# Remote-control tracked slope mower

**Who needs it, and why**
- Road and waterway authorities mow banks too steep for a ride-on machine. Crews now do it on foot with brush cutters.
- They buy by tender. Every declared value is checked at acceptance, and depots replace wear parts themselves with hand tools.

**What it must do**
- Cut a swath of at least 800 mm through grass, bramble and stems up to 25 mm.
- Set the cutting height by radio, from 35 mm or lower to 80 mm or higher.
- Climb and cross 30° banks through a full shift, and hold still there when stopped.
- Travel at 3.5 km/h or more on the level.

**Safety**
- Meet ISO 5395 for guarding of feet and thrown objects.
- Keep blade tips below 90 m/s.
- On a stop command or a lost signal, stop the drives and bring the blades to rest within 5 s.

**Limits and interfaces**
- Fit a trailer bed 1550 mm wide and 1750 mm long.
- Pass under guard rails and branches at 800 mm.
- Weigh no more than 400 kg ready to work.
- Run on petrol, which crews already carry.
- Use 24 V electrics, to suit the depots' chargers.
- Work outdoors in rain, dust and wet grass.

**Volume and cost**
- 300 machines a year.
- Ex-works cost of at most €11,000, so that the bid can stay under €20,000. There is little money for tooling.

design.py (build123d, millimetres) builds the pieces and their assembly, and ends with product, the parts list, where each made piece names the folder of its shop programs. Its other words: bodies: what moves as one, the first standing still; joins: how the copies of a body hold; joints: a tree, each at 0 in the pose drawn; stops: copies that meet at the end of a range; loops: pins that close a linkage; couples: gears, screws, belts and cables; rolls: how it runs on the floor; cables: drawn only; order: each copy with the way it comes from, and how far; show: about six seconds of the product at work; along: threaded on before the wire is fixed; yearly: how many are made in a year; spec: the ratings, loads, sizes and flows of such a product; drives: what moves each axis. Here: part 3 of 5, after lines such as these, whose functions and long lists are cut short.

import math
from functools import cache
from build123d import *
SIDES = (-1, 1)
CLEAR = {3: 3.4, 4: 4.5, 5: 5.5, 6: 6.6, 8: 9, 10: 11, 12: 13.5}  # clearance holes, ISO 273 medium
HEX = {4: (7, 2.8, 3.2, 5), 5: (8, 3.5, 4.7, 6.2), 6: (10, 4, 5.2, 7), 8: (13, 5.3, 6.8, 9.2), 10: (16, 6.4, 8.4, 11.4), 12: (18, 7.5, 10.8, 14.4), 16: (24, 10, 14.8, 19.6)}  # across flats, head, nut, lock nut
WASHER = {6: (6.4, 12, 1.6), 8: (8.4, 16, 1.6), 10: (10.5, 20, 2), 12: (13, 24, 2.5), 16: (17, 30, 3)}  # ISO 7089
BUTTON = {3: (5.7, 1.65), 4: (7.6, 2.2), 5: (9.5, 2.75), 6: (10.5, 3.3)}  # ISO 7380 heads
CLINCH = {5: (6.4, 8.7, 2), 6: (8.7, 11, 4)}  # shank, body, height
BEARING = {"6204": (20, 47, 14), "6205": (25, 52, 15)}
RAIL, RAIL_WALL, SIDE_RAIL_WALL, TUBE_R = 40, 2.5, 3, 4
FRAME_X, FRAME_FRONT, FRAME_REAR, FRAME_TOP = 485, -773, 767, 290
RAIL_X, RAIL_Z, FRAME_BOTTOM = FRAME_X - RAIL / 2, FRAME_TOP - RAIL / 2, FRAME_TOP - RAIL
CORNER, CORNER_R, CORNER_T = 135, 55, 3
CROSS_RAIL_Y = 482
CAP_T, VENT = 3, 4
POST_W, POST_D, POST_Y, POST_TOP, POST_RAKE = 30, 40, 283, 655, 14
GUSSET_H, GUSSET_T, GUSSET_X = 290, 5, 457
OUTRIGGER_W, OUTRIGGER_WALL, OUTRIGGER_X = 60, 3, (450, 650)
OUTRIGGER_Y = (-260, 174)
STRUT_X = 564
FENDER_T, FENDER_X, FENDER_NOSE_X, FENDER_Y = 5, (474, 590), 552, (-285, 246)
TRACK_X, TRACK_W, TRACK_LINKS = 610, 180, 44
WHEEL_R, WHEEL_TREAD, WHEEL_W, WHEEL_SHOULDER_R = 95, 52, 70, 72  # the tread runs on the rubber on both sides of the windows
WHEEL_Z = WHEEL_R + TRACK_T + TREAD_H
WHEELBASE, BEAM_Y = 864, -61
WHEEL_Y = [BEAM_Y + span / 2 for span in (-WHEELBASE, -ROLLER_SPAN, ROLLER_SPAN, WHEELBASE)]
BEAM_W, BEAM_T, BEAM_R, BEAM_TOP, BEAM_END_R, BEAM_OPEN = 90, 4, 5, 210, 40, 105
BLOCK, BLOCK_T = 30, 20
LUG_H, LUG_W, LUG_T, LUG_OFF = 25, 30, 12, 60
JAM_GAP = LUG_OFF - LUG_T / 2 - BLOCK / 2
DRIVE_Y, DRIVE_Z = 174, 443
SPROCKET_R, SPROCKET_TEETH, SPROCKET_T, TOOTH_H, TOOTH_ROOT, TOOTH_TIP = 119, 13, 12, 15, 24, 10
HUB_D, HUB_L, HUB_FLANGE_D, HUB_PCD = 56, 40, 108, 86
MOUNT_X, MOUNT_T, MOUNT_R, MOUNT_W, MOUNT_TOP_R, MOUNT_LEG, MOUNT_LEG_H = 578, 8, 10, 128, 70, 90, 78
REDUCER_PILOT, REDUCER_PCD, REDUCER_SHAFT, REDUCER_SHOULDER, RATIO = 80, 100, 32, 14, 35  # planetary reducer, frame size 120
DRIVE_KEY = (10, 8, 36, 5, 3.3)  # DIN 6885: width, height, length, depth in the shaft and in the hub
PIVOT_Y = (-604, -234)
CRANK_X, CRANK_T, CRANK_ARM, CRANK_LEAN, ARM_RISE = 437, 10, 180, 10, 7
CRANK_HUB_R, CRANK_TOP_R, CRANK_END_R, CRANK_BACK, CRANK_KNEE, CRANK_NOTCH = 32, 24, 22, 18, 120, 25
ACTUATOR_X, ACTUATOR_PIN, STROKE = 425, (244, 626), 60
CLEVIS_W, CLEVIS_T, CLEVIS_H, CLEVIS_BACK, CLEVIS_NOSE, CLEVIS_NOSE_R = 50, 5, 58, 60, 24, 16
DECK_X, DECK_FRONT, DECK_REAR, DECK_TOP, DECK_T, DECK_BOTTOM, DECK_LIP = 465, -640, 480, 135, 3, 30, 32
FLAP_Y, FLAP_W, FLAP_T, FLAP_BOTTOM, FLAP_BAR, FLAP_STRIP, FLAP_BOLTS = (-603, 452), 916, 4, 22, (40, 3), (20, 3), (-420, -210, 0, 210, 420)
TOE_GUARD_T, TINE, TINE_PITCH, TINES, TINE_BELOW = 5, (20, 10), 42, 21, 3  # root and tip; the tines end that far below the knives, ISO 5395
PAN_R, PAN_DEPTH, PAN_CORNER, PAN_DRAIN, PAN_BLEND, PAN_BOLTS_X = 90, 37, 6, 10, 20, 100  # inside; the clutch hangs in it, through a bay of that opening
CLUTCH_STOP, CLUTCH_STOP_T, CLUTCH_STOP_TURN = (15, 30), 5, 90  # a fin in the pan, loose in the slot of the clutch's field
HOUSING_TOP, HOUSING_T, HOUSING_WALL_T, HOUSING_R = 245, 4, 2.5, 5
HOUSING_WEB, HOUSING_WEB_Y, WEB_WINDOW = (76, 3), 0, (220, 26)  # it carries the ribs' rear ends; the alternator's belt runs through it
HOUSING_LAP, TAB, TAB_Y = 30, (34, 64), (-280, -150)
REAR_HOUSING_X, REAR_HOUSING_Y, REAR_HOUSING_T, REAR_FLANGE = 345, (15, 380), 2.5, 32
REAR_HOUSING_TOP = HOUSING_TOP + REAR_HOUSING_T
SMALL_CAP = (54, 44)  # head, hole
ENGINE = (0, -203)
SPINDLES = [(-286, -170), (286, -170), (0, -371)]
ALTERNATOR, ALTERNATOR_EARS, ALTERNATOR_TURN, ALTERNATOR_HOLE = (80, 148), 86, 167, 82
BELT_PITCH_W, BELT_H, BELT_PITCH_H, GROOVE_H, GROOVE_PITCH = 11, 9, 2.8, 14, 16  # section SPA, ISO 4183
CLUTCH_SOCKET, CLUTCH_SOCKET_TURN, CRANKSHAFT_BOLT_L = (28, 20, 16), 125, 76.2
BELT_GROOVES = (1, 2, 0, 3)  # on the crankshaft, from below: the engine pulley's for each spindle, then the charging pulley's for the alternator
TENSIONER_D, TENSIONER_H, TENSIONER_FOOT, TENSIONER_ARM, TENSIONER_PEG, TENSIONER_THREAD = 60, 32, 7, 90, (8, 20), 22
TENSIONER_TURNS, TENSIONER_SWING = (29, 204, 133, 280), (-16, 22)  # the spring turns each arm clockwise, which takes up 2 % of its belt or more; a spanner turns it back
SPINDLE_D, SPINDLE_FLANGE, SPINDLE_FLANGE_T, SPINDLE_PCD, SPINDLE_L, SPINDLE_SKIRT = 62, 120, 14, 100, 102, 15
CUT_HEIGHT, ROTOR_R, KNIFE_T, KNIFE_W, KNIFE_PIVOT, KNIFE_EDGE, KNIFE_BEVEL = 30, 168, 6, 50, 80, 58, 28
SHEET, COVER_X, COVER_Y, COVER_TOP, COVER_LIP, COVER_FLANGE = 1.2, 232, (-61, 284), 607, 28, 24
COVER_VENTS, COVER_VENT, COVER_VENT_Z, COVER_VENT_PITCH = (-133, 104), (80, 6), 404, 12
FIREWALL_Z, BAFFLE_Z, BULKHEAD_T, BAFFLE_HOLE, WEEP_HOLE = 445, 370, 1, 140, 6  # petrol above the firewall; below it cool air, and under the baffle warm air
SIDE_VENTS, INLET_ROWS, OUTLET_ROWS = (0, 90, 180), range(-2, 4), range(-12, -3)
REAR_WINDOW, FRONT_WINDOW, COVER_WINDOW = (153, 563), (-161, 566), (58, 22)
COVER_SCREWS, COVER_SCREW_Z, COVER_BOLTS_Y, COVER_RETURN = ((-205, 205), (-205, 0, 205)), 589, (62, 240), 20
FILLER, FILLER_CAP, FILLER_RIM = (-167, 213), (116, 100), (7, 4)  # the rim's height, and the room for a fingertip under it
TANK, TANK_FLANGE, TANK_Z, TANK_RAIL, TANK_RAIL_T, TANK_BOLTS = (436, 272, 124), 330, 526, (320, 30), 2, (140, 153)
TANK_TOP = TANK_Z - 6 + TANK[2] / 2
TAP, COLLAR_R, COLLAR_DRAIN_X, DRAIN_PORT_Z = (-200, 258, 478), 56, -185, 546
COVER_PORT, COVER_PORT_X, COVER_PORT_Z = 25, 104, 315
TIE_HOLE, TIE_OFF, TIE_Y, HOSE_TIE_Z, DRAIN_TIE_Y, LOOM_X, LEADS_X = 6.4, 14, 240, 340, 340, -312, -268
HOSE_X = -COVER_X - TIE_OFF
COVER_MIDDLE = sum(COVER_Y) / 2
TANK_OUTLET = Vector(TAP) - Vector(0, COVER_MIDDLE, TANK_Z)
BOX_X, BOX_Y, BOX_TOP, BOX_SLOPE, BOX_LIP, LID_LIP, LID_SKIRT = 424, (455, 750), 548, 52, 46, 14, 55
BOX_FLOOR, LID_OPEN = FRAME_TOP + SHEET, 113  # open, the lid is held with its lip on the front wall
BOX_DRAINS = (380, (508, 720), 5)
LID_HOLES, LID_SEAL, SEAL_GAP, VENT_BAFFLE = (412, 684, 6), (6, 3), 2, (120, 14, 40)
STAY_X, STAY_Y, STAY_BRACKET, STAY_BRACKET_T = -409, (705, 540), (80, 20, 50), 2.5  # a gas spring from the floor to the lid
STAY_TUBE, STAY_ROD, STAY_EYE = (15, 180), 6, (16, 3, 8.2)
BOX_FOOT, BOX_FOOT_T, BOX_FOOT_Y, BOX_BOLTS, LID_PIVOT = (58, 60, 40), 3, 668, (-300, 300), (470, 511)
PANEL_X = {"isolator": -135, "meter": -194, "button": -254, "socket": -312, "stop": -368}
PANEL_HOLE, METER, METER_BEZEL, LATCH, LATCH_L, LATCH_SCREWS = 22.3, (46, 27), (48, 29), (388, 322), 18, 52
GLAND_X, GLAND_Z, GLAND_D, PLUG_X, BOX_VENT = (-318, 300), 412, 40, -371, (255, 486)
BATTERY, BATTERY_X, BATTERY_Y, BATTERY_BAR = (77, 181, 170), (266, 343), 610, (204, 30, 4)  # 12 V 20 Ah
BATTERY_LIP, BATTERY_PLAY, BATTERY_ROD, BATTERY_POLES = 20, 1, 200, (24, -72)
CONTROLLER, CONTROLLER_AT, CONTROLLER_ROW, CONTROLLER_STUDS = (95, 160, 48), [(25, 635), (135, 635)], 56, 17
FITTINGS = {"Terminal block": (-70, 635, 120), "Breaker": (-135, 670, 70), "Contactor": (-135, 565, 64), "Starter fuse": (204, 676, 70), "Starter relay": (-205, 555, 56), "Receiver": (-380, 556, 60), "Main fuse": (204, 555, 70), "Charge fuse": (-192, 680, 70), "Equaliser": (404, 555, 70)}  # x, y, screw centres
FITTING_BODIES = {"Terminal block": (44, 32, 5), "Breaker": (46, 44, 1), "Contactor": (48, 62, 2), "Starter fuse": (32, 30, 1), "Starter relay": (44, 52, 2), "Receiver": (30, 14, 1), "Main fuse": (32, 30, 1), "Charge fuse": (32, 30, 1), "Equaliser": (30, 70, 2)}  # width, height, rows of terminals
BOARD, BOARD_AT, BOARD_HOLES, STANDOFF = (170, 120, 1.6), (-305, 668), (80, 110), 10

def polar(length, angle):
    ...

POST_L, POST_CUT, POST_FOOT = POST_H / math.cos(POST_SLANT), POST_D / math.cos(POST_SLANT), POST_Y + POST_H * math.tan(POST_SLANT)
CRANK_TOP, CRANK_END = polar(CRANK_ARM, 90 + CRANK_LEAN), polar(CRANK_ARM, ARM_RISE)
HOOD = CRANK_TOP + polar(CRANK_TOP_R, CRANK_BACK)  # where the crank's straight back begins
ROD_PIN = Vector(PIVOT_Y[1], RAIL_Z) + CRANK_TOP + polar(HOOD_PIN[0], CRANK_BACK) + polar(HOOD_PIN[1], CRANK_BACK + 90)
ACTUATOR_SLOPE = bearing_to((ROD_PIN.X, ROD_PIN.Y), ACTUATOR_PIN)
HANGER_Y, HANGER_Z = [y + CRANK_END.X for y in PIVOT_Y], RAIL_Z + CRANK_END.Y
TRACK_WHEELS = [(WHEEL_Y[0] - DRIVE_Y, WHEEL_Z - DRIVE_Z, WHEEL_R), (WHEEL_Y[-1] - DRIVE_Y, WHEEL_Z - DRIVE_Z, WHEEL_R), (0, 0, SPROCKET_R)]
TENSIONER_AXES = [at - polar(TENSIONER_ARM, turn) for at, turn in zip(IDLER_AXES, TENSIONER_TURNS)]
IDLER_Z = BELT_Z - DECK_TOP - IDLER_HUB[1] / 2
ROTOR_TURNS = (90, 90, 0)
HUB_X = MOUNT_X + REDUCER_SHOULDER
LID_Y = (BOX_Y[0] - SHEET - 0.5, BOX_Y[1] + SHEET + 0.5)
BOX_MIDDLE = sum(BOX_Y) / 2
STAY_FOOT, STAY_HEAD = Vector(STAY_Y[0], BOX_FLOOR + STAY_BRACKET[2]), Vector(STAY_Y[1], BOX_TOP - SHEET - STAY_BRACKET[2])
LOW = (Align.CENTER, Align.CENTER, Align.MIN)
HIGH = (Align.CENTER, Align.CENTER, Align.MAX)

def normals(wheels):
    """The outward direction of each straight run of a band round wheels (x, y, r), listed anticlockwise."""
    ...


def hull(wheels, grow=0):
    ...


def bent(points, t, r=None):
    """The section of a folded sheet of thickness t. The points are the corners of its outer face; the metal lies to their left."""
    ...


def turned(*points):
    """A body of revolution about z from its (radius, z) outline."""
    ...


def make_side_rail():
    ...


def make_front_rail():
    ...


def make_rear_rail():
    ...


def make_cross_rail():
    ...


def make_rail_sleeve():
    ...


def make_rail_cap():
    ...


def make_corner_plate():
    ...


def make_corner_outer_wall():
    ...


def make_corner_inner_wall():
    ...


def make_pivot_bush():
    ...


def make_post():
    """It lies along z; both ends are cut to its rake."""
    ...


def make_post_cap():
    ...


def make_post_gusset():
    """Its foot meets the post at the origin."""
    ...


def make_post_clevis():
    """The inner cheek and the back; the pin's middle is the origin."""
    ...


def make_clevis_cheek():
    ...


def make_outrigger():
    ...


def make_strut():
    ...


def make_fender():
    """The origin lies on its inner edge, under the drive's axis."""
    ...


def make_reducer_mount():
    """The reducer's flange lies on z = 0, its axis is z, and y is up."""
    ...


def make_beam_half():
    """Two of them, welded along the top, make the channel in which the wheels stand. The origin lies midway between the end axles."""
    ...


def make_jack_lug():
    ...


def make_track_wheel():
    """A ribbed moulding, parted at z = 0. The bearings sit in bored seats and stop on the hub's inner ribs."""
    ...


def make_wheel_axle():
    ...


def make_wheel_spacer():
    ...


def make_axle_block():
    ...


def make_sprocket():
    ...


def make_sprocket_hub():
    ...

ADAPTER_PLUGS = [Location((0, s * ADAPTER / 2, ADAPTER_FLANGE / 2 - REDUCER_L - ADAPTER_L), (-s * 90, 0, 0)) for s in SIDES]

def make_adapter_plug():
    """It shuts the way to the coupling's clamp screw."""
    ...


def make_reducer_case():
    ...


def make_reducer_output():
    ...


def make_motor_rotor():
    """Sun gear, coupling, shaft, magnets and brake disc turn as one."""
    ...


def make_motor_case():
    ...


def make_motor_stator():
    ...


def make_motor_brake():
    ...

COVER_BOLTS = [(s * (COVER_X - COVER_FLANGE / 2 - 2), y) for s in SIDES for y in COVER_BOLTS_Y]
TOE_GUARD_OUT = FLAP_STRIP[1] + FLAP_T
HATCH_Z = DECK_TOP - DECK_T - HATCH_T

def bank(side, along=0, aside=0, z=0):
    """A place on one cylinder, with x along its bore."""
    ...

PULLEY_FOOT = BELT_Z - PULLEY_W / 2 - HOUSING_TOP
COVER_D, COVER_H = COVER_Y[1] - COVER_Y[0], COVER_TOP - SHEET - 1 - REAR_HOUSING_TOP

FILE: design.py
def make_cover_body():
    half, deep, relief = COVER_X, COVER_D / 2, 3 * SHEET
    up = lambda x, z: (x, z - REAR_HOUSING_TOP)
    with BuildPart() as body:
        with BuildSketch(Plane.XY.offset(relief)):
            add(bent([(half, SHEET - deep), (half, deep), (-half, deep), (-half, SHEET - deep)], SHEET))
        extrude(amount=COVER_H - relief)
        with BuildSketch(Plane.XZ.offset(COVER_MIDDLE - REAR_HOUSING_Y[0] - HOUSING_LAP)):
            add(bent([(half - COVER_FLANGE, 0), (half, 0), (half, 2 * relief)], SHEET))
            add(bent([(-half, 2 * relief), (-half, 0), (COVER_FLANGE - half, 0)], SHEET))
        extrude(amount=REAR_HOUSING_Y[0] + HOUSING_LAP + COVER_FLANGE - COVER_Y[1])
        with Locations(*[(x, y - COVER_MIDDLE, 0) for x, y in COVER_BOLTS]):
            Cylinder(CLINCH[6][0] / 2, 2 * SHEET, mode=Mode.SUBTRACT)
        with BuildSketch(Plane.XZ.offset(-deep)):
            with Locations(*[up(x, COVER_VENT_Z + k * COVER_VENT_PITCH) for x in COVER_VENTS for k in range(8)]):
                SlotOverall(*COVER_VENT)
            with Locations(up(*REAR_WINDOW)):
                RectangleRounded(*COVER_WINDOW, 6)
            with Locations(*[up(x, COVER_SCREW_Z) for x in COVER_SCREWS[1]]):
                Circle(CLINCH[5][0] / 2)
            with Locations(up(COVER_PORT_X, COVER_PORT_Z)):
                Circle(COVER_PORT / 2)
        extrude(amount=SHEET, mode=Mode.SUBTRACT)
        for side, rows in zip(SIDES, (OUTLET_ROWS, [*OUTLET_ROWS, *INLET_ROWS])):  # no air is drawn in on the tap's side
            with BuildSketch(Plane.YZ.offset(side * half)):
                with Locations(*[up(y - COVER_MIDDLE, COVER_VENT_Z + k * COVER_VENT_PITCH) for y in SIDE_VENTS for k in rows]):
                    SlotOverall(*COVER_VENT)
                with Locations(up(TAP[1] - COVER_MIDDLE, FIREWALL_Z + BULKHEAD_T + WEEP_HOLE / 2)):
                    Circle(WEEP_HOLE / 2)
            extrude(amount=-side * SHEET, mode=Mode.SUBTRACT)
        with BuildSketch(Plane.YZ.offset(-half)):
            with Locations(*[up(TAP[1] - COVER_MIDDLE, z) for z in (TAP[2], DRAIN_PORT_Z)]):
                Circle(COVER_PORT / 2)
            with Locations(up(TAP[1] - COVER_MIDDLE, HOSE_TIE_Z)):
                Circle(TIE_HOLE / 2)
        extrude(amount=SHEET, mode=Mode.SUBTRACT)
    return body.part


def make_cover_front():
    """Its two returns lap inside the body's sides."""
    half, front = COVER_X - SHEET, -COVER_D / 2
    with BuildPart() as panel:
        extrude(bent([(-half, front + COVER_RETURN), (-half, front), (half, front), (half, front + COVER_RETURN)], SHEET), COVER_H)
        with BuildSketch(Plane.XZ.offset(-front)):
            with Locations((FRONT_WINDOW[0], FRONT_WINDOW[1] - REAR_HOUSING_TOP)):
                RectangleRounded(*COVER_WINDOW, 6)
            with Locations(*[(x, COVER_SCREW_Z - REAR_HOUSING_TOP) for x in COVER_SCREWS[0]]):
                Circle(CLINCH[5][0] / 2)
        extrude(amount=-SHEET, mode=Mode.SUBTRACT)
    return panel.part


def make_firewall():
    """It fills the cover from wall to wall, and is welded tight all round."""
    half, deep, step = COVER_X - SHEET, COVER_D / 2 - SHEET, COVER_RETURN - COVER_D / 2
    with BuildPart() as plate:
        with BuildSketch() as outline:
            Polygon(*[(s * x, y) for s in SIDES for x, y in [(half - SHEET, -deep), (half - SHEET, step), (half, step), (half, deep)][::s]], align=None)
            fillet(outline.vertices().group_by(Axis.Y)[0] + outline.vertices().group_by(Axis.Y)[-1], SHEET + 0.3)
        extrude(amount=BULKHEAD_T)
    return plate.part


def make_air_baffle():
    """The alternator's end stands through it, so that its fan draws only outside air."""
    with BuildPart() as plate:
        add(make_firewall())
        with Locations((ALTERNATOR[0], ALTERNATOR[1] - COVER_MIDDLE)):
            Hole(BAFFLE_HOLE / 2)
    return plate.part


def make_cover_lid():
    """Its top face lies on z = 0."""
    half, deep, relief = COVER_X + SHEET + 0.5, COVER_D / 2 + SHEET + 0.2, 2 * SHEET + 0.5
    with BuildPart() as lid:
        with BuildSketch(Plane.XZ):
            add(bent([(half, -COVER_LIP), (half, 0), (-half, 0), (-half, -COVER_LIP)], SHEET, 1))
        extrude(amount=deep - relief, both=True)
        with BuildSketch(Plane.YZ):
            add(bent([(deep, -COVER_LIP), (deep, 0), (-deep, 0), (-deep, -COVER_LIP)], SHEET, 1))
        extrude(amount=half - relief, both=True)
        with Locations((FILLER[0], FILLER[1] - COVER_MIDDLE)):
            Hole(FILLER_CAP[1] / 2)
        with Locations(*[(x, s * deep, COVER_SCREW_Z - COVER_TOP) for s, row in zip(SIDES, COVER_SCREWS) for x in row]):
            Cylinder(CLEAR[5] / 2, 4 * SHEET, rotation=(90, 0, 0), mode=Mode.SUBTRACT)
    return lid.part


@cache
def make_tank_rail():
    """Its back lies on y = 0, its shelf on z = 0."""
    length, leg = TANK_RAIL
    with BuildPart() as rail:
        with BuildSketch(Plane.YZ):
            add(bent([(leg, 0), (0, 0), (0, -leg)], TANK_RAIL_T))
        extrude(amount=length / 2, both=True)
        with Locations(*[(s * TANK_BOLTS[0], COVER_D / 2 - SHEET - TANK_BOLTS[1], 0) for s in SIDES]):
            Hole(CLINCH[6][0] / 2)
    return rail.part


def make_fuel_tank():
    """The underside of its seam lies on z = 0. Its pick-up is a weight on a soft hose, which follows the petrol on a slope."""
    neck, top, floor = (FILLER[0], FILLER[1] - COVER_MIDDLE), TANK_TOP - TANK_Z, TANK_TOP - TANK_Z - TANK[2]
    with BuildPart() as tank:
        with Locations((0, 0, top)):
            Box(*TANK, align=HIGH)
        fillet(tank.edges(), 18)
        with BuildSketch():
            RectangleRounded(TANK[0] + 12, TANK_FLANGE, 18)
            with GridLocations(2 * TANK_BOLTS[0], 2 * TANK_BOLTS[1], 2, 2):
                Circle(CLEAR[6] / 2, mode=Mode.SUBTRACT)
        extrude(amount=2)
        with Locations((*neck, top - 2)):
            Cylinder(22, 8, align=LOW)
        with Locations((*neck, top + 6)):
            Cylinder(30, 10, align=LOW)  # filler cap
        with Locations((0, 0, top)):
            Cylinder(14, 16, align=LOW)  # roll-over valve
        with Locations(TANK_OUTLET):
            Cylinder(12, 28, rotation=(0, 90, 0), align=LOW)
            Cylinder(14 / 2, 14, rotation=(0, 90, 0), align=LOW, mode=Mode.SUBTRACT)  # M14 x 1.5
        with BuildPart(mode=Mode.SUBTRACT) as inside:
            with Locations((0, 0, top - 1)):
                Box(*(size - 2 for size in TANK), align=HIGH)
            fillet(inside.edges(), 17)
        start, weight = TANK_OUTLET + Vector(20, -4, 0), Vector(170, 100, floor + 10)
        with BuildLine():
            FilletPolyline(start, (start.X, 0, start.Z), (0, 0, start.Z), weight, radius=30)  # rigid as far as the middle
        with BuildSketch(Plane(start, z_dir=(0, -1, 0))):
            Circle(3)
        sweep()
        with Locations(weight):
            Sphere(8)
    return tank.part


def make_tank_collar():
    """A rubber cup round the filler neck, from the tank's roof at z = 0 up to the cover's lid. What is spilt leaves by its spigot."""
    high = COVER_TOP - SHEET - TANK_TOP
    with BuildPart() as collar:
        add(turned((22, 0), (COLLAR_R, 0), (COLLAR_R, high), (COLLAR_R - 3, high), (COLLAR_R - 3, 2.5), (22, 2.5)))
        with Locations((COLLAR_DRAIN_X - FILLER[0], TAP[1] - FILLER[1], 0)):
            Cylinder(4, 10, align=HIGH)
            Hole(2.5)
    return collar.part


def make_fuel_tap():
    """It seats on z = 0; its hose leaves towards -x."""
    middle = TAP[0] - HOSE_X
    with BuildPart() as tap:
        add(turned((0, -12), (7, -12), (7, 0), (9, 0), (9, middle + 9), (4, middle + 9), (4, middle + 11), (0, middle + 11)))
        with Locations((0, 0, middle)):
            Cylinder(3.5, 22, rotation=(0, -90, 0), align=LOW)
        with BuildSketch(Plane.XY.offset(middle + 11)):
            SlotOverall(28, 7)
        extrude(amount=4)
    return tap.part


def cable_tie(bore, t=REAR_HOUSING_T):
    """A tie whose arrow snaps into the sheet under z = 0; its loop lies round y."""
    r = TIE_HOLE / 2
    with BuildPart() as tie:
        add(turned((0, 3), (6, 1.5), (6, 0), (r, 0), (r, -0.4), (r - 0.4, -0.4), (r - 0.4, -t), (r + 0.4, -t - 0.3), (1.5, -7), (0, -7)))
        Box(5, 5, TIE_OFF, align=LOW)
        with Locations((0, 0, TIE_OFF)):
            Cylinder(bore / 2 + 1.3, 5, rotation=(90, 0, 0))
            Cylinder(bore / 2, 5, rotation=(90, 0, 0), mode=Mode.SUBTRACT)
    return tie.part


@cache
def make_lead_tie():
    return cable_tie(17)


@cache
def make_hose_tie():
    return cable_tie(8.4)


@cache
def make_clutch_tie():
    return cable_tie(5.4, HOUSING_WEB[1])


def blanking_plug(head, hole, t):
    """A rubber plug whose bead springs out behind a sheet of thickness t."""
    r = hole / 2
    return turned((0, 3.5), (head / 2 - 6, 3), (head / 2, 1.5), (head / 2, 0), (r, 0), (r, -t), (r + 0.6, -t - 0.3), (r - 1, -t - 4), (r - 3, -t - 4), (r - 3, 0), (0, 0))


def grommet(t):
    r = COVER_PORT / 2
    return turned((r - 3, 2), (r + 3, 2), (r + 3, 0), (r, 0), (r, -t), (r + 0.7, -t), (r - 0.5, -t - 3), (r - 3, -t - 3))


@cache
def make_grommet():
    return grommet(SHEET)


def make_housing_grommet():
    return grommet(REAR_HOUSING_T)


def make_filler_plug():
    """Its rim stands off the lid, and its bead is ramped on both sides, so that it peels out."""
    (head, r), (high, room) = (d / 2 for d in FILLER_CAP), FILLER_RIM
    return turned((0, high), (head - 1, high), (head, high - 1), (head, room), (r + 2, room - 1), (r + 2, 0), (r, 0), (r, -SHEET), (r + 0.4, -SHEET - 1), (r - 1, -SHEET - 4), (r - 2, -SHEET - 4), (r - 2, room), (0, room))


@cache
def make_spindle_plug():
    return blanking_plug(*SMALL_CAP, HOUSING_T)

# Rear box: the origin lies under its middle

BOX_D, BOX_H, LID_X = BOX_Y[1] - BOX_Y[0], BOX_TOP - FRAME_TOP, BOX_X + 0.5
BATTERY_TOP = BOX_FLOOR + SHEET + BATTERY[2]
BATTERY_CLAMP = BATTERY_TOP + FLAP_T + BATTERY_BAR[2]
BATTERY_BOLTS = [(sum(BATTERY_X) / 2 + s * (BATTERY_BAR[0] / 2 - 12), BATTERY_Y) for s in SIDES]
FITTING_SCREWS = [(x + a * 36, y + b * (CONTROLLER[1] / 2 - 7)) for x, y in CONTROLLER_AT for a in SIDES for b in SIDES] + [(x, y + s * span / 2) for x, y, span in FITTINGS.values() for s in SIDES]
BOARD_SCREWS = [(BOARD_AT[0] + a * BOARD_HOLES[0], BOARD_AT[1] + b * BOARD_HOLES[1] / 2) for a in (-1, 0, 1) for b in SIDES]


def in_box(points):
    return [(x, y - BOX_MIDDLE) for x, y in points]


def make_box_tray():
    deep = BOX_D / 2
    with BuildPart() as tray:
        with BuildSketch(Plane.YZ):
            add(bent([(-deep, BOX_H - LID_LIP + 6), (-deep, 0), (deep, 0), (deep, BOX_LIP)], SHEET))
        extrude(amount=BOX_X - SHEET, both=True)
        with BuildSketch():
            for points, d in (([(x, CROSS_RAIL_Y) for x in BOX_BOLTS], 8), (BATTERY_BOLTS, 6), (FITTING_SCREWS, 5), (BOARD_SCREWS, 3)):
                with Locations(*in_box(points)):
                    Circle(CLEAR[d] / 2)
            with Locations(*in_box([(s * BOX_DRAINS[0], y) for s in SIDES for y in BOX_DRAINS[1]])):
                Circle(BOX_DRAINS[2] / 2)
        extrude(amount=SHEET, mode=Mode.SUBTRACT)
        with BuildSketch(Plane.XZ.offset(deep)):
            with Locations(*[(x, GLAND_Z - FRAME_TOP) for x in GLAND_X]):
                Circle(GLAND_D / 2 + 0.2)
            with Locations((PLUG_X, GLAND_Z - FRAME_TOP)):
                Circle(PANEL_HOLE / 2)
            with Locations(*[(BOX_VENT[0], BOX_VENT[1] - FRAME_TOP + k * COVER_VENT_PITCH) for k in range(-2, 3)]):
                SlotOverall(*COVER_VENT)
        extrude(amount=-SHEET, mode=Mode.SUBTRACT)
    return tray.part


@cache
def make_box_end():
    """Its rear edges stand back from the lid, and bed into the seal."""
    deep, top, inset = BOX_D / 2, BOX_H - SHEET, SHEET + SEAL_GAP
    back = LID_Y[1] - BOX_MIDDLE - inset
    slope = BOX_SLOPE - SHEET + inset * (math.sqrt(2) - 1)
    with BuildPart() as end:
        with BuildSketch() as outline:
            Polygon((-deep, 0), (deep, 0), (deep, BOX_LIP), (back, BOX_LIP + 1), (back, top - slope), (back - slope, top), (-deep, top), align=None)
            fillet(outline.vertices().filter_by_position(Axis.Y, top / 2, top).filter_by_position(Axis.X, 0, deep), 2 * SHEET)
            fillet(outline.vertices().sort_by_distance((-deep, top))[0], LID_PIVOT[0] - BOX_Y[0])  # the lid swings over it
            with Locations((LID_PIVOT[0] - BOX_MIDDLE, LID_PIVOT[1] - FRAME_TOP)):
                Circle(CLINCH[6][0] / 2, mode=Mode.SUBTRACT)
        extrude(amount=SHEET / 2, both=True)
    return end.part


def make_vent_baffle():
    """It lies on the front wall, y = 0, under the vent's slots, and sheds what they let in back out of them."""
    wide, off, half = VENT_BAFFLE
    sill = -2 * COVER_VENT_PITCH - COVER_VENT[1]
    with BuildPart() as baffle:
        with BuildSketch(Plane.YZ):
            add(bent([(off, half), (off, sill + off), (0, sill), (0, sill - off)], SHEET))
        extrude(amount=wide / 2, both=True)
    return baffle.part


@cache
def make_box_foot():
    reach, wide, high = BOX_FOOT
    with BuildPart() as foot:
        with BuildSketch(Plane.XZ):
            add(bent([(0, high), (0, 0), (reach, 0)], BOX_FOOT_T))
        extrude(amount=wide / 2, both=True)
        fillet(foot.edges().filter_by(Axis.Z).group_by(Axis.X)[-1], 12)
        with Locations((RAIL_X - BOX_X, 0, 0)):
            Hole(CLEAR[8] / 2)
    return foot.part


def on_panel(x):
    """A place on the lid's sloping face, from the box's origin."""
    return Location(Plane((x, LID_Y[1] - BOX_MIDDLE - BOX_SLOPE / 2, BOX_H - BOX_SLOPE / 2), x_dir=(-1, 0, 0), z_dir=(0, 1, 1)))


def make_box_lid():
    front, rear = (y - BOX_MIDDLE for y in LID_Y)
    half, relief = BOX_X + SHEET + WASHER[8][2], 2 * SHEET + 0.5
    with BuildPart() as lid:
        with BuildSketch(Plane.YZ):
            add(bent([(rear, 2), (rear, BOX_H - BOX_SLOPE), (rear - BOX_SLOPE, BOX_H), (front, BOX_H), (front, BOX_H - LID_LIP)], SHEET))
        extrude(amount=LID_X, both=True)
        with BuildSketch(Plane.XZ.offset(-front - relief)):
            add(bent([(half, BOX_H - LID_SKIRT), (half, BOX_H), (-half, BOX_H), (-half, BOX_H - LID_SKIRT)], SHEET, 1))
        extrude(amount=front - rear + BOX_SLOPE + 2 * relief)
        with Locations((0, LID_PIVOT[0] - BOX_MIDDLE, LID_PIVOT[1] - FRAME_TOP)):
            Cylinder(8.3 / 2, 2 * half, rotation=(0, 90, 0), mode=Mode.SUBTRACT)
        with Locations(*[on_panel(x) for name, x in PANEL_X.items() if name != "meter"]):
            Cylinder(PANEL_HOLE / 2, 4 * SHEET, mode=Mode.SUBTRACT)  # IEC 60947-5-1, 22 mm
        with Locations(on_panel(PANEL_X["meter"])):
            Box(*METER, 4 * SHEET, mode=Mode.SUBTRACT)
        with Locations((LATCH[0], rear, LATCH[1] - FRAME_TOP + 36)):
            Cylinder(PANEL_HOLE / 2, 4 * SHEET, rotation=(90, 0, 0), mode=Mode.SUBTRACT)
            with GridLocations(LATCH_SCREWS, 1, 2, 1):
                Cylinder(CLEAR[4] / 2, 4 * SHEET, rotation=(90, 0, 0), mode=Mode.SUBTRACT)
        with Locations(*[(s * LID_HOLES[0], LID_HOLES[1] - BOX_MIDDLE, BOX_H) for s in SIDES]):
            Cylinder(LID_HOLES[2] / 2, 4 * SHEET, mode=Mode.SUBTRACT)  # it hangs by these to be coated
    return lid.part


@cache
def make_lid_plug():
    r = LID_HOLES[2] / 2
    return turned((0, 1.2), (r + 0.5, 1), (r + 1.3, 0), (r, 0), (r, -SHEET), (r + 0.5, -SHEET - 0.3), (r - 1, -SHEET - 3), (0, -SHEET - 3))


@cache
def make_lid_seal():
    """It lies inside the lid's slope and flap."""
    (wide, t), back, knee = LID_SEAL, LID_Y[1] - BOX_MIDDLE - SHEET, BOX_H - BOX_SLOPE - SHEET * (math.sqrt(2) - 1)
    with BuildPart() as seal:
        with BuildSketch(Plane.YZ):
            add(bent([(back, BOX_LIP + 2), (back, knee), (back - BOX_SLOPE + t, knee + BOX_SLOPE - t)], t, 1))
        extrude(amount=wide / 2, both=True)
    return seal.part


@cache
def make_stay_bracket():
    """Its foot lies on z = 0, and the face for the gas spring's eye on x = 0."""
    (long, wide, high), t = STAY_BRACKET, STAY_BRACKET_T
    flat = 3 * t
    with BuildPart() as bracket:
        with BuildSketch(Plane.XZ):
            add(bent([(-t, flat), (-t, 0), (wide, 0)], t))
        extrude(amount=long / 2, both=True)
        with BuildSketch(Plane.YZ):
            add(hull([(-long / 2 + t, flat, t), (long / 2 - t, flat, t), (0, high, 10)]))
            with Locations((0, high)):
                Circle(CLINCH[6][0] / 2, mode=Mode.SUBTRACT)
        extrude(amount=-t)
    return bracket.part


def stay_end(d, length):
    """An eye about z at the origin, with a tube or rod along x."""
    eye, t, hole = STAY_EYE
    with BuildPart() as end:
        with BuildSketch():
            Circle(eye / 2)
            Rectangle(eye + 2, STAY_ROD - 1, align=(Align.MIN, Align.CENTER))
            Circle(hole / 2, mode=Mode.SUBTRACT)
        extrude(amount=t / 2, both=True)
        with Locations((eye, 0, 0)):
            Cylinder(d / 2, length, rotation=(0, 90, 0), align=LOW)
    return end.part


def make_stay_tube():
    d, length = STAY_TUBE
    with BuildPart() as tube:
        add(stay_end(d, length))
        with Locations((STAY_EYE[0] + 6, 0, 0)):
            Cylinder(STAY_ROD / 2 + 0.1, length, rotation=(0, 90, 0), align=LOW, mode=Mode.SUBTRACT)
    return tube.part


def make_stay_rod():
    return stay_end(STAY_ROD, STAY_TUBE[1] - 5)


def make_battery_tray():
    half, deep, relief = BATTERY[0] + BATTERY_PLAY + SHEET, BATTERY[1] / 2 + BATTERY_PLAY + SHEET, 2 * SHEET + 0.5
    with BuildPart() as tray:
        with BuildSketch(Plane.XZ):
            add(bent([(-half, BATTERY_LIP), (-half, 0), (half, 0), (half, BATTERY_LIP)], SHEET, 1))
        extrude(amount=deep - relief, both=True)
        with BuildSketch(Plane.YZ):
            add(bent([(-deep, BATTERY_LIP), (-deep, 0), (deep, 0), (deep, BATTERY_LIP)], SHEET, 1))
        extrude(amount=half - relief, both=True)
    return tray.part


def make_battery_pad():
    with BuildPart() as pad:
        Box(2 * BATTERY[0], BATTERY_BAR[1], FLAP_T, align=LOW)
    return pad.part


@cache
def make_battery_bar():
    with BuildPart() as bar:
        with BuildSketch():
            RectangleRounded(*BATTERY_BAR[:2], 4)
            with GridLocations(BATTERY_BOLTS[1][0] - BATTERY_BOLTS[0][0], 1, 2, 1):
                Circle(CLEAR[6] / 2, mode=Mode.SUBTRACT)
        extrude(amount=BATTERY_BAR[2])
    return bar.part


def make_control_board():
    with BuildPart() as board:
        with BuildSketch():
            Rectangle(*BOARD[:2])
            with GridLocations(*BOARD_HOLES, 3, 2):
                Circle(3.2 / 2, mode=Mode.SUBTRACT)
        extrude(amount=BOARD[2])
    return board.part


# Bought electrical parts: those in the box stand on z = 0, those in a panel have its outer face on z = 0


@cache
def make_battery():
    with BuildPart() as battery:
        Box(*BATTERY, align=LOW)
        fillet(battery.edges().filter_by(Axis.Z), 4)
        with Locations(*[(s * BATTERY_POLES[0], BATTERY_POLES[1], BATTERY[2]) for s in SIDES]):
            Box(14, 14, 8, align=LOW)  # terminals
    return battery.part


@cache
def make_controller():
    wide, long, high = CONTROLLER
    with BuildPart() as case:
        Box(wide, long, 3, align=LOW)
        Box(wide, long - 30, high, align=LOW)
        with Locations((0, 0, high)):
            with GridLocations(9, 1, 9, 1):
                Box(5, long - 72, 12, align=HIGH, mode=Mode.SUBTRACT)  # cooling fins
        with Locations((0, -CONTROLLER_ROW, high)):
            with GridLocations(CONTROLLER_STUDS, 1, 5, 1):
                Cylinder(4, 6, align=LOW)  # supply and phase terminals
        with Locations((0, CONTROLLER_ROW, high)):
            with GridLocations(2 * CONTROLLER_STUDS, 1, 2, 1):
                Box(22, 12, 6, align=LOW)  # keyed plugs: Hall sensors and brake, command
        with GridLocations(72, long - 14, 2, 2):
            Hole(CLEAR[5] / 2)
    return case.part


def fitting(name):
    """A body on a foot with two screw holes along y, and its terminals on top."""
    span, (wide, high, studs) = FITTINGS[name][2], FITTING_BODIES[name]
    with BuildPart() as part:
        with BuildSketch():
            RectangleRounded(20, span + 14, 4)
            with GridLocations(1, span, 1, 2):
                Circle(CLEAR[5] / 2, mode=Mode.SUBTRACT)
        extrude(amount=3)
        with BuildSketch():
            RectangleRounded(wide, span - 16, 5)
        extrude(amount=high)
        with Locations((0, 0, high)):
            with GridLocations(wide / 2, (span - 16) / studs, 2, studs):
                Cylinder(3.5, 8, align=LOW)
    return part.part


def make_terminal_block():
    return fitting("Terminal block")


def make_breaker():
    return fitting("Breaker")


def make_contactor():
    return fitting("Contactor")


def make_starter_fuse():
    return fitting("Starter fuse")


def make_starter_relay():
    return fitting("Starter relay")


def make_receiver():
    return fitting("Receiver")


def make_main_fuse():
    return fitting("Main fuse")


def make_charge_fuse():
    return fitting("Charge fuse")


def make_equaliser():
    return fitting("Equaliser")


def barrel(length=16):
    """The M22 neck of a panel part."""
    return turned((0, 0), (11, 0), (11, 1 - length), (10, -length), (0, -length))


def make_stop_body():
    with BuildPart() as body:
        add(barrel(44))
        Cylinder(29.5 / 2, 11, align=LOW)
        add(make_stop_head(), mode=Mode.SUBTRACT)
    return body.part


def make_stop_head():
    return turned((0, -4), (6, -4), (6, 0), (4, 0), (4, 11), (10, 11), (10, 16), (20, 16), (20, 26), (17, 31), (10, 33), (0, 33))


def make_isolator_bezel():
    with BuildPart() as bezel:
        add(barrel())
        Cylinder(23, 6, align=LOW)
        chamfer(bezel.edges().group_by(Axis.Z)[-1], 2)
        add(make_isolator_knob(), mode=Mode.SUBTRACT)
    return bezel.part


def make_isolator_knob():
    with BuildPart() as knob:
        add(turned((0, -4), (6, -4), (6, 0), (4, 0), (4, 6), (17, 6), (17, 12), (0, 12)))
        with BuildSketch(Plane.XY.offset(12)):
            SlotOverall(34, 13, rotation=-45)
        extrude(amount=8)
    return knob.part


ISOLATOR_DEPTH = SHEET + 54
ISOLATOR_STUDS = {"battery": (-17, -5), "supply": (-6, 12), "tap": (6, -12), "starter": (17, 5), "stop in": (29, -6), "stop out": (29, 6)}


def make_isolator_body():
    with BuildPart() as body:
        with Locations((0, 0, -SHEET)):
            Cylinder(24, 40, align=HIGH)
            Cylinder(11, 18, align=HIGH, mode=Mode.SUBTRACT)
        with Locations((26, 0, -SHEET - 40)):
            Box(16, 22, 20, align=LOW)  # auxiliary contact
        with Locations(*[(*at, -ISOLATOR_DEPTH) for at in ISOLATOR_STUDS.values()]):
            Cylinder(4, ISOLATOR_DEPTH - SHEET - 40, align=LOW)
    return body.part


def make_start_button():
    with BuildPart() as button:
        add(barrel(34))
        add(turned((0, 0), (14, 0), (14, 1.5), (11, 3), (9.5, 3), (9.5, 2), (9, 2), (9, 3.5), (0, 3.5)))
    return button.part


def make_charging_socket():
    with BuildPart() as socket:
        add(barrel(24))
        add(turned((8, 0), (12.5, 0), (12.5, 2), (8, 3)))
        Cylinder(8, 10, align=HIGH, mode=Mode.SUBTRACT)
        with Locations((0, 0, -10)):
            Cylinder(2, 8, align=LOW)
    return socket.part


def make_voltmeter():
    wide, high = METER[0] - 0.4, METER[1] - 0.4
    with BuildPart() as meter:
        Box(*METER_BEZEL, 3, align=LOW)
        Box(wide, high, 20, align=HIGH)
        with Locations((0, 0, 3)):
            Box(wide - 6, high - 6, 2, mode=Mode.SUBTRACT)
        with BuildSketch(Plane.XZ):
            for side in SIDES:
                Polygon((side * wide / 2, -SHEET), (side * (wide / 2 + 0.7), -SHEET), (side * wide / 2, -10), align=None)  # snap springs
        extrude(amount=5, both=True)
    return meter.part


def make_latch():
    with BuildPart() as latch:
        add(barrel(LATCH_L))
        with BuildSketch():
            RectangleRounded(LATCH_SCREWS - 10, 32, 4)
        extrude(amount=6)
        with BuildSketch():
            SlotCenterToCenter(LATCH_SCREWS, 12)
            with GridLocations(LATCH_SCREWS, 1, 2, 1):
                Circle(CLEAR[4] / 2, mode=Mode.SUBTRACT)
        extrude(amount=2)
        Hole(4.1)
    return latch.part


def make_latch_handle():
    with BuildPart() as handle:
        with Locations((0, 0, 6.1)):
            Box(36, 10, 8, align=LOW)
            Cylinder(4, LATCH_L + 6.2, align=HIGH)
        with Locations((0, 0, -LATCH_L - 0.1)):
            Box(5.5, 5.5, 3, align=HIGH)
    return handle.part


def make_latch_tongue():
    """It sits on the handle's square and reaches down behind the tray's lip."""
    behind, back = LID_Y[1] - BOX_Y[1] + SHEET + 0.1, LATCH_L + 3.1
    with BuildPart() as tongue:
        with BuildSketch(Plane.YZ):
            Polygon((9, -back), (9, 3 - back), (-27, 3 - back), (-35, -behind), (-48, -behind), (-48, -behind - 3), (-37, -behind - 3), (-29, -back), align=None)
        extrude(amount=9, both=True)
        Box(5.5, 5.5, 2 * back, mode=Mode.SUBTRACT)
    return tongue.part


def make_harness_plug():
    with BuildPart() as plug:
        add(barrel(22))
        add(turned((0, 0), (15, 0), (15, 5), (12, 5), (12, 10), (16, 10), (16, 28), (12, 28), (12, 44), (9, 52), (0, 52)))
    return plug.part


@cache
def make_gland():
    with BuildPart() as gland:
        add(turned((16, -14), (GLAND_D / 2, -14), (GLAND_D / 2, 0), (23, 0), (23, 16), (26, 16), (26, 36), (20, 46), (16, 46)))
        with BuildSketch():
            RegularPolygon(53 / 2, 6, major_radius=False)
            Circle(16, mode=Mode.SUBTRACT)
        extrude(amount=11)
    return gland.part


def ring_nut(d, flats, high):
    with BuildPart() as nut:
        with BuildSketch():
            RegularPolygon(flats / 2, 6, major_radius=False)
            Circle(d / 2, mode=Mode.SUBTRACT)
        extrude(amount=high)
    return nut.part


@cache
def make_gland_nut():
    return ring_nut(GLAND_D, 50, 9.5)


@cache
def make_panel_nut():
    return ring_nut(22, 26, 5)


# Standard parts


def hexagon(flats, height):
    """A hexagon with chamfered corners, standing on z = 0."""
    corner = flats / math.sqrt(3)
    with BuildPart() as part:
        with BuildSketch():
            RegularPolygon(flats / 2, 6, major_radius=False)
        extrude(amount=height)
        add(turned((0, 0), (corner + 1, 0), (corner + 1, height - (corner + 1.3 - flats / 2) * 0.6), (flats / 2 - 0.3, height), (0, height)), mode=Mode.INTERSECT)
    return part.part


def shank(d, length):
    return turned((0, 0), (d / 2, 0), (d / 2, 0.6 - length), (d / 2 - 0.6, -length), (0, -length))


@cache
def make_bolt(d, length):
    with BuildPart() as bolt:
        add(hexagon(*HEX[d][:2]))
        add(shank(d, length))
    return bolt.part


@cache
def make_rod():
    return shank(6, BATTERY_ROD)


def make_crankshaft_bolt():
    with BuildPart() as bolt:
        add(hexagon(15.9, 7))
        add(shank(11.1, CRANKSHAFT_BOLT_L))
    return bolt.part


@cache
def make_button_screw(d, length):
    head, high = BUTTON[d]
    with BuildPart() as screw:
        add(turned((0, 0), (head / 2, 0), (head / 2, 0.15 * high), (0.42 * head, 0.55 * high), (0.24 * head, high), (0, high)))
        add(shank(d, length))
        with BuildSketch(Plane.XY.offset(high)):
            RegularPolygon(0.31 * d, 6, major_radius=False)
        extrude(amount=-0.6 * high, mode=Mode.SUBTRACT)
    return screw.part


@cache
def make_shoulder_screw():
    """DIN 923, M6. Its shoulder seats on z = 0."""
    with BuildPart() as screw:
        add(turned((0, 0), (4, 0), (4, 4), (6.5, 4), (6.5, 6.6), (6, 7.1), (0, 7.1)))
        add(shank(6, 9))
        with Locations((0, 0, 7.1)):
            Box(14, 1.6, 1.6, align=HIGH, mode=Mode.SUBTRACT)
    return screw.part


@cache
def make_nut(d):
    with BuildPart() as nut:
        add(hexagon(HEX[d][0], HEX[d][2]))
        Hole(d / 2)
    return nut.part


@cache
def make_lock_nut(d):
    flats, _, body, high = HEX[d]
    with BuildPart() as nut:
        add(hexagon(flats, body))
        add(turned((0, body), (0.47 * flats, body), (0.4 * flats, high), (0, high)))
        Hole(d / 2)
    return nut.part


@cache
def make_washer(bore, outside, t):
    return turned((bore / 2, 0), (outside / 2, 0), (outside / 2, t), (bore / 2, t))


@cache
def make_clinch_nut(d):
    neck, body, high = CLINCH[d]
    return turned((d / 2, -0.9), (neck / 2, -0.9), (neck / 2, 0), (body / 2, 0), (body / 2, high), (d / 2, high))


@cache
def make_standoff():
    flats = 5.5
    with BuildPart() as standoff:
        Cylinder(0.59 * flats, STANDOFF, align=LOW)
        chamfer(standoff.edges().filter_by(GeomType.CIRCLE), 0.08 * flats)
        with BuildSketch():
            RegularPolygon(flats / 2, 6, major_radius=False, rotation=30)
        extrude(amount=STANDOFF, mode=Mode.INTERSECT)
        Hole(3 / 2)  # M3
    return standoff.part


@cache
def make_key(key):
    """It lies along x, with its underside on z = 0."""
    with BuildPart() as part:
        with BuildSketch():
            SlotOverall(key[2], key[0])
        extrude(amount=key[1])
        chamfer(part.faces().sort_by(Axis.Z)[0].edges() + part.faces().sort_by(Axis.Z)[-1].edges(), 0.5 if key[0] > 8 else 0.3)
    return part.part


@cache
def make_inner_ring(size):
    bore, _, wide = BEARING[size]
    r = bore / 2
    return turned((r + 0.6, 0), (r + 4.3, 0), (r + 4.3, wide), (r + 0.6, wide), (r, wide - 0.6), (r, 0.6))


@cache
def make_outer_ring(size):
    bore, outside, wide = BEARING[size]
    r, seal = outside / 2, bore / 2 + 4.4
    return turned((seal, 0.3), (r - 4, 0.3), (r - 4, 0), (r - 0.6, 0), (r, 0.6), (r, wide - 0.6), (r - 0.6, wide), (r - 4, wide), (r - 4, wide - 0.3), (seal, wide - 0.3))


# Places


def standing(x, y, z, turn=0):
    return Location((x, y, z), (0, 0, turn))


def pointing(at, z_dir, x_dir=None):
    return Location(Plane(at, x_dir=x_dir or ((0, 1, 0) if z_dir[0] else (1, 0, 0)), z_dir=z_dir))


def hanging(x, y, z):
    return pointing((x, y, z), (0, 0, -1))


def outward(side, x, y, z, turn=0):
    """z points away from the machine's middle; x lies turned up from the rear by that angle."""
    way = polar(1, turn)
    return pointing((side * x, y, z), (side, 0, 0), (0, way.X, way.Y))


def inward(side, x, y, z):
    return pointing((side * x, y, z), (-side, 0, 0))


def edgewise(x, y, z, turn=0):
    """A plate that stands along the machine."""
    return outward(1, x, y, z, turn)


def corner(side, z):
    return standing(side * FRAME_X, FRAME_FRONT, z, 45 + side * 45)


def hood_place(side, along, up):
    at = Vector(PIVOT_Y[1], RAIL_Z) + HOOD + polar(along, CRANK_BACK) + polar(up, CRANK_BACK + 90)
    way = polar(1, CRANK_BACK)
    return pointing((side * ACTUATOR_X, at.X, at.Y), (0, way.X, way.Y), (-1, 0, 0))


def actuator(side):
    way = polar(-1, ACTUATOR_SLOPE)
    return pointing((side * ACTUATOR_X, *ACTUATOR_PIN), (0, way.X, way.Y), (1, 0, 0))


def key_place(d, key):
    return pointing((d / 2 - key[3], 0, 0), (1, 0, 0), (0, 0, 1))


def sprocket(side, x):
    return outward(side, x, DRIVE_Y, DRIVE_Z, normals(TRACK_WHEELS)[2])


def rotor(k, z):
    return standing(*SPINDLES[k], z, ROTOR_TURNS[k])


def tensioner(k):
    """Three stand on the deck; the alternator's hangs under the rear housing."""
    at, hangs = TENSIONER_AXES[k], k == 3
    return standing(at.X, at.Y, HOUSING_TOP if hangs else DECK_TOP, TENSIONER_TURNS[k]) * Rot(180 * hangs, 0, 0)


def on_arm(k, spacers):
    return tensioner(k) * Pos(TENSIONER_ARM, 0, IDLER_Z + spacers * GROOVE_PITCH)


def stay(at, toward):
    way = toward - at
    return pointing((STAY_X, at.X, at.Y), (1, 0, 0), (0, way.X, way.Y))


def flap(end, out, drop):
    """That far outside the heads of the flap's bolts, and below the deck sheet."""
    side = SIDES[end]
    return pointing((0, FLAP_Y[end] + side * out, DECK_TOP - DECK_T - drop), (0, side, 0), (-side, 0, 0))


FLIP = Rot(180, 0, 0)
ON_ENGINE, ON_DECK = standing(*ENGINE, HOUSING_TOP), standing(*ENGINE, DECK_TOP)
ON_CLUTCH, ON_PAN = ON_ENGINE * Pos(0, 0, PULLEY_FOOT), standing(*ENGINE, HATCH_Z - PAN_DEPTH, CLUTCH_STOP_TURN)
ON_COVER, ON_BOX = standing(0, COVER_MIDDLE, REAR_HOUSING_TOP), standing(0, BOX_MIDDLE, FRAME_TOP)
ON_ALTERNATOR = standing(*ALTERNATOR, REAR_HOUSING_TOP, ALTERNATOR_TURN)
ON_PANEL = {name: ON_BOX * on_panel(x) for name, x in PANEL_X.items()}
ON_LATCH = pointing((LATCH[0], LID_Y[1], LATCH[1] + 36), (0, 1, 0), (-1, 0, 0))
ON_PLUG = pointing((PLUG_X, BOX_Y[0], GLAND_Z), (0, -1, 0))
ON_GLANDS = [pointing((x, BOX_Y[0], GLAND_Z), (0, -1, 0)) for x in GLAND_X]
BEHIND = Pos(0, 0, -SHEET) * FLIP
DRIVES = [outward(s, MOUNT_X, DRIVE_Y, DRIVE_Z) for s in SIDES]
WHEELS = [edgewise(s * TRACK_X, y, WHEEL_Z) for s in SIDES for y in WHEEL_Y]
WHEEL_FACES = [at * turn for at in WHEELS for turn in (FLIP, Pos())]
IDLER_FACES = [at for k, at in enumerate(WHEEL_FACES) if k // 2 % 4 in (0, 3)]
ROLLER_FACES = [at for k, at in enumerate(WHEEL_FACES) if k // 2 % 4 in (1, 2)]
TENSIONERS = [pointing((s * TRACK_X + face * (BEAM_W + LUG_H) / 2, y + way * LUG_OFF, WHEEL_Z), (0, way, 0)) for s in SIDES for y, way in ((WHEEL_Y[0], 1), (WHEEL_Y[-1], -1)) for face in SIDES]
PIVOTS = [(s, y) for s in SIDES for y in PIVOT_Y]
HANGERS = [(s, y) for s in SIDES for y in HANGER_Y]
LINK_PINS = [(s, y + CRANK_TOP.X, RAIL_Z + CRANK_TOP.Y) for s, y in PIVOTS]
ACTUATOR_PINS = [(s, *at) for s in SIDES for at in (ACTUATOR_PIN, (ROD_PIN.X, ROD_PIN.Y))]
KNIVES = [rotor(k, CUT_HEIGHT) * Rot(0, 0, turn) * Pos(KNIFE_PIVOT, 0, 0) for k in range(3) for turn in (0, 180)]
SPINDLE_BOLTS = [standing(*at, DECK_TOP - DECK_T) * Pos(polar(SPINDLE_PCD / 2, turn)) * FLIP for at in SPINDLES for turn in range(45, 360, 90)]
IDLER_SPACERS = (*BELT_GROOVES[:3], 0)
ON_IDLERS = [on_arm(k, spacers) for k, spacers in enumerate(IDLER_SPACERS)]
PLUG_CAPS = [ON_ENGINE * bank(s, 250, 20, 196) * pointing((0, 0, 0), (0, s, 0)) for s in SIDES]
PORTS = [pointing((COVER_PORT_X, COVER_Y[1], COVER_PORT_Z), (0, 1, 0))] + [outward(-1, COVER_X, TAP[1], z) for z in (TAP[2], DRAIN_PORT_Z)]
STAY_FACE = STAY_X - STAY_EYE[1] / 2 - 0.5
STAY_PINS = [edgewise(STAY_FACE, at.X, at.Y) for at in (STAY_FOOT, STAY_HEAD)]
ON_LATCH_SCREWS = [ON_LATCH * Pos(s * LATCH_SCREWS / 2, 0, 0) for s in SIDES]
LID_SCREWS = [pointing((x, y, COVER_SCREW_Z), (0, s, 0)) for s, y, row in zip(SIDES, COVER_Y, COVER_SCREWS) for x in row]
TANK_SCREWS = [standing(a * TANK_BOLTS[0], COVER_MIDDLE + b * TANK_BOLTS[1], TANK_Z) for b in SIDES for a in SIDES]
BOX_FIXINGS = [(x, CROSS_RAIL_Y, BOX_FLOOR) for x in BOX_BOLTS] + [(s * RAIL_X, BOX_FOOT_Y, FRAME_TOP + BOX_FOOT_T) for s in SIDES]
CRANK_IN, CRANK_OUT = CRANK_X - CRANK_T / 2, CRANK_X + CRANK_T / 2
FLAP_DROP = FLAP_BAR[0] - FLAP_STRIP[0] - 2
FLAP_SCREWS = [flap(end, 0, FLAP_DROP + FLAP_STRIP[0] / 2) * Pos(x, 0, 0) for end in (0, 1) for x in FLAP_BOLTS]
FLAP_GRIPS = (TOE_GUARD_OUT + TOE_GUARD_T, TOE_GUARD_OUT + FLAP_BAR[1])

if __name__ == "__main__":
    assembly = Compound(children=[
        *[pointing((s * RAIL_X, FRAME_FRONT + CORNER, RAIL_Z), (0, 1, 0)) * make_side_rail() for s in SIDES],  # Side rail
        edgewise(CORNER - FRAME_X, FRAME_FRONT + RAIL / 2, RAIL_Z) * make_front_rail(),  # Front rail-1
        edgewise(CAP_T - FRAME_X, FRAME_REAR - RAIL / 2, RAIL_Z) * make_rear_rail(),  # Rear rail-1
        edgewise(RAIL - FRAME_X, CROSS_RAIL_Y, RAIL_Z) * make_cross_rail(),  # Cross rail-1
        *[standing(*at[:2], FRAME_BOTTOM) * make_rail_sleeve() for at in BOX_FIXINGS],  # Rail sleeve
        *[outward(s, FRAME_X - CAP_T, FRAME_REAR - RAIL / 2, RAIL_Z) * make_rail_cap() for s in SIDES],  # Rail cap
        *[corner(s, z) * make_corner_plate() for s in SIDES for z in (FRAME_BOTTOM, FRAME_TOP - CORNER_T)],  # Corner plate
        *[corner(s, FRAME_BOTTOM + CORNER_T) * make_corner_outer_wall() for s in SIDES],  # Corner outer wall
        *[corner(s, FRAME_BOTTOM + CORNER_T) * make_corner_inner_wall() for s in SIDES],  # Corner inner wall
        *[outward(s, CRANK_OUT + 1, y, RAIL_Z) * make_pivot_bush() for s, y in PIVOTS],  # Pivot bush
        *[standing(s * RAIL_X, POST_FOOT, FRAME_TOP) * Rot(POST_RAKE, 0, 0) * make_post() for s in SIDES],  # Post
        *[standing(s * RAIL_X, POST_Y, POST_TOP - CAP_T) * make_post_cap() for s in SIDES],  # Post cap
        *[edgewise(s * GUSSET_X, POST_FOOT - POST_CUT / 2, FRAME_TOP) * make_post_gusset() for s in SIDES],  # Post gusset
        *[Location((s * ACTUATOR_X, *ACTUATOR_PIN), (0, 90 - s * 90, 0)) * make_post_clevis() for s in SIDES],  # Post clevis
        *[inward(s, ACTUATOR_X + CLEVIS_W / 2, *ACTUATOR_PIN) * make_clevis_cheek() for s in SIDES],  # Clevis cheek
        *[outward(s, OUTRIGGER_X[0], y, (BEAM_TOP + FRAME_BOTTOM) / 2) * make_outrigger() for s in SIDES for y in OUTRIGGER_Y],  # Outrigger
        *[standing(s * STRUT_X, OUTRIGGER_Y[1], FRAME_BOTTOM) * make_strut() for s in SIDES],  # Strut
        *[Location((s * FENDER_X[0], DRIVE_Y, FRAME_TOP + FENDER_T / 2), (0, 90 - s * 90, 0)) * make_fender() for s in SIDES],  # Fender
        *[pointing((s * MOUNT_X, DRIVE_Y, DRIVE_Z), (s, 0, 0), (0, s, 0)) * make_reducer_mount() for s in SIDES],  # Reducer mount
        *[standing(s * TRACK_X, BEAM_Y, WHEEL_Z) * Rot(0, 0, turn) * make_beam_half() for s in SIDES for turn in (180, 0)],  # Beam half
        *[at * make_jack_lug() for at in TENSIONERS],  # Jack lug
        *[at * make_track_wheel() for at in WHEELS],  # Track wheel
        *[at * make_wheel_axle() for at in WHEELS],  # Wheel axle
        *[at * Pos(0, 0, WHEEL_W / 2 - BEARING["6204"][2]) * make_inner_ring("6204") for at in WHEEL_FACES],  # Wheel inner ring
        *[at * Pos(0, 0, WHEEL_W / 2 - BEARING["6204"][2]) * make_outer_ring("6204") for at in WHEEL_FACES],  # Wheel outer ring

        *[at * Pos(0, 0, WHEEL_W / 2) * make_wheel_spacer() for at in WHEEL_FACES],  # Wheel spacer
        *[at * Pos(0, 0, BEAM_W / 2) * make_axle_block() for at in IDLER_FACES],  # Axle block
        *[at * Pos(0, 0, BEAM_W / 2 + BLOCK_T) * make_bolt(12, 45) for at in IDLER_FACES],  # Idler bolt
        *[at * Pos(0, 0, BEAM_W / 2) * make_washer(*WASHER[12]) for at in ROLLER_FACES],  # Roller washer
        *[at * Pos(0, 0, BEAM_W / 2 + WASHER[12][2]) * make_bolt(12, 25) for at in ROLLER_FACES],  # Roller bolt
        *[at * Pos(0, 0, 80 - JAM_GAP - LUG_T / 2) * make_bolt(10, 80) for at in TENSIONERS],  # Track screw
        *[at * Pos(0, 0, LUG_T / 2) * make_nut(10) for at in TENSIONERS],  # Jam nut
        *[at * make_reducer_case() for at in DRIVES],  # Reducer case
        *[sprocket(s, MOUNT_X) * make_reducer_output() for s in SIDES],  # Reducer output
        *[at * make_motor_case() for at in DRIVES],  # Motor case
        *[at * make_motor_stator() for at in DRIVES],  # Motor stator
        *[at * make_motor_rotor() for at in DRIVES],  # Motor rotor
        *[at * make_motor_brake() for at in DRIVES],  # Motor brake
        *[at * plug * make_adapter_plug() for at in DRIVES for plug in ADAPTER_PLUGS],  # Adapter plug
        *[at * Pos(polar(REDUCER_PCD / 2, turn)) * Pos(0, 0, MOUNT_T) * make_bolt(10, 25) for at in DRIVES for turn in range(45, 360, 90)],  # Reducer bolt
        *[sprocket(s, HUB_X + HUB_L / 2 - 1) * key_place(REDUCER_SHAFT, DRIVE_KEY) * make_key(DRIVE_KEY) for s in SIDES],  # Sprocket key
        *[sprocket(s, HUB_X) * make_sprocket_hub() for s in SIDES],  # Sprocket hub
        *[sprocket(s, TRACK_X) * make_sprocket() for s in SIDES],  # Sprocket
        *[sprocket(s, TRACK_X - SPROCKET_T / 2) * Pos(polar(HUB_PCD / 2, turn)) * FLIP * make_bolt(10, 25) for s in SIDES for turn in range(45, 360, 90)],  # Sprocket bolt
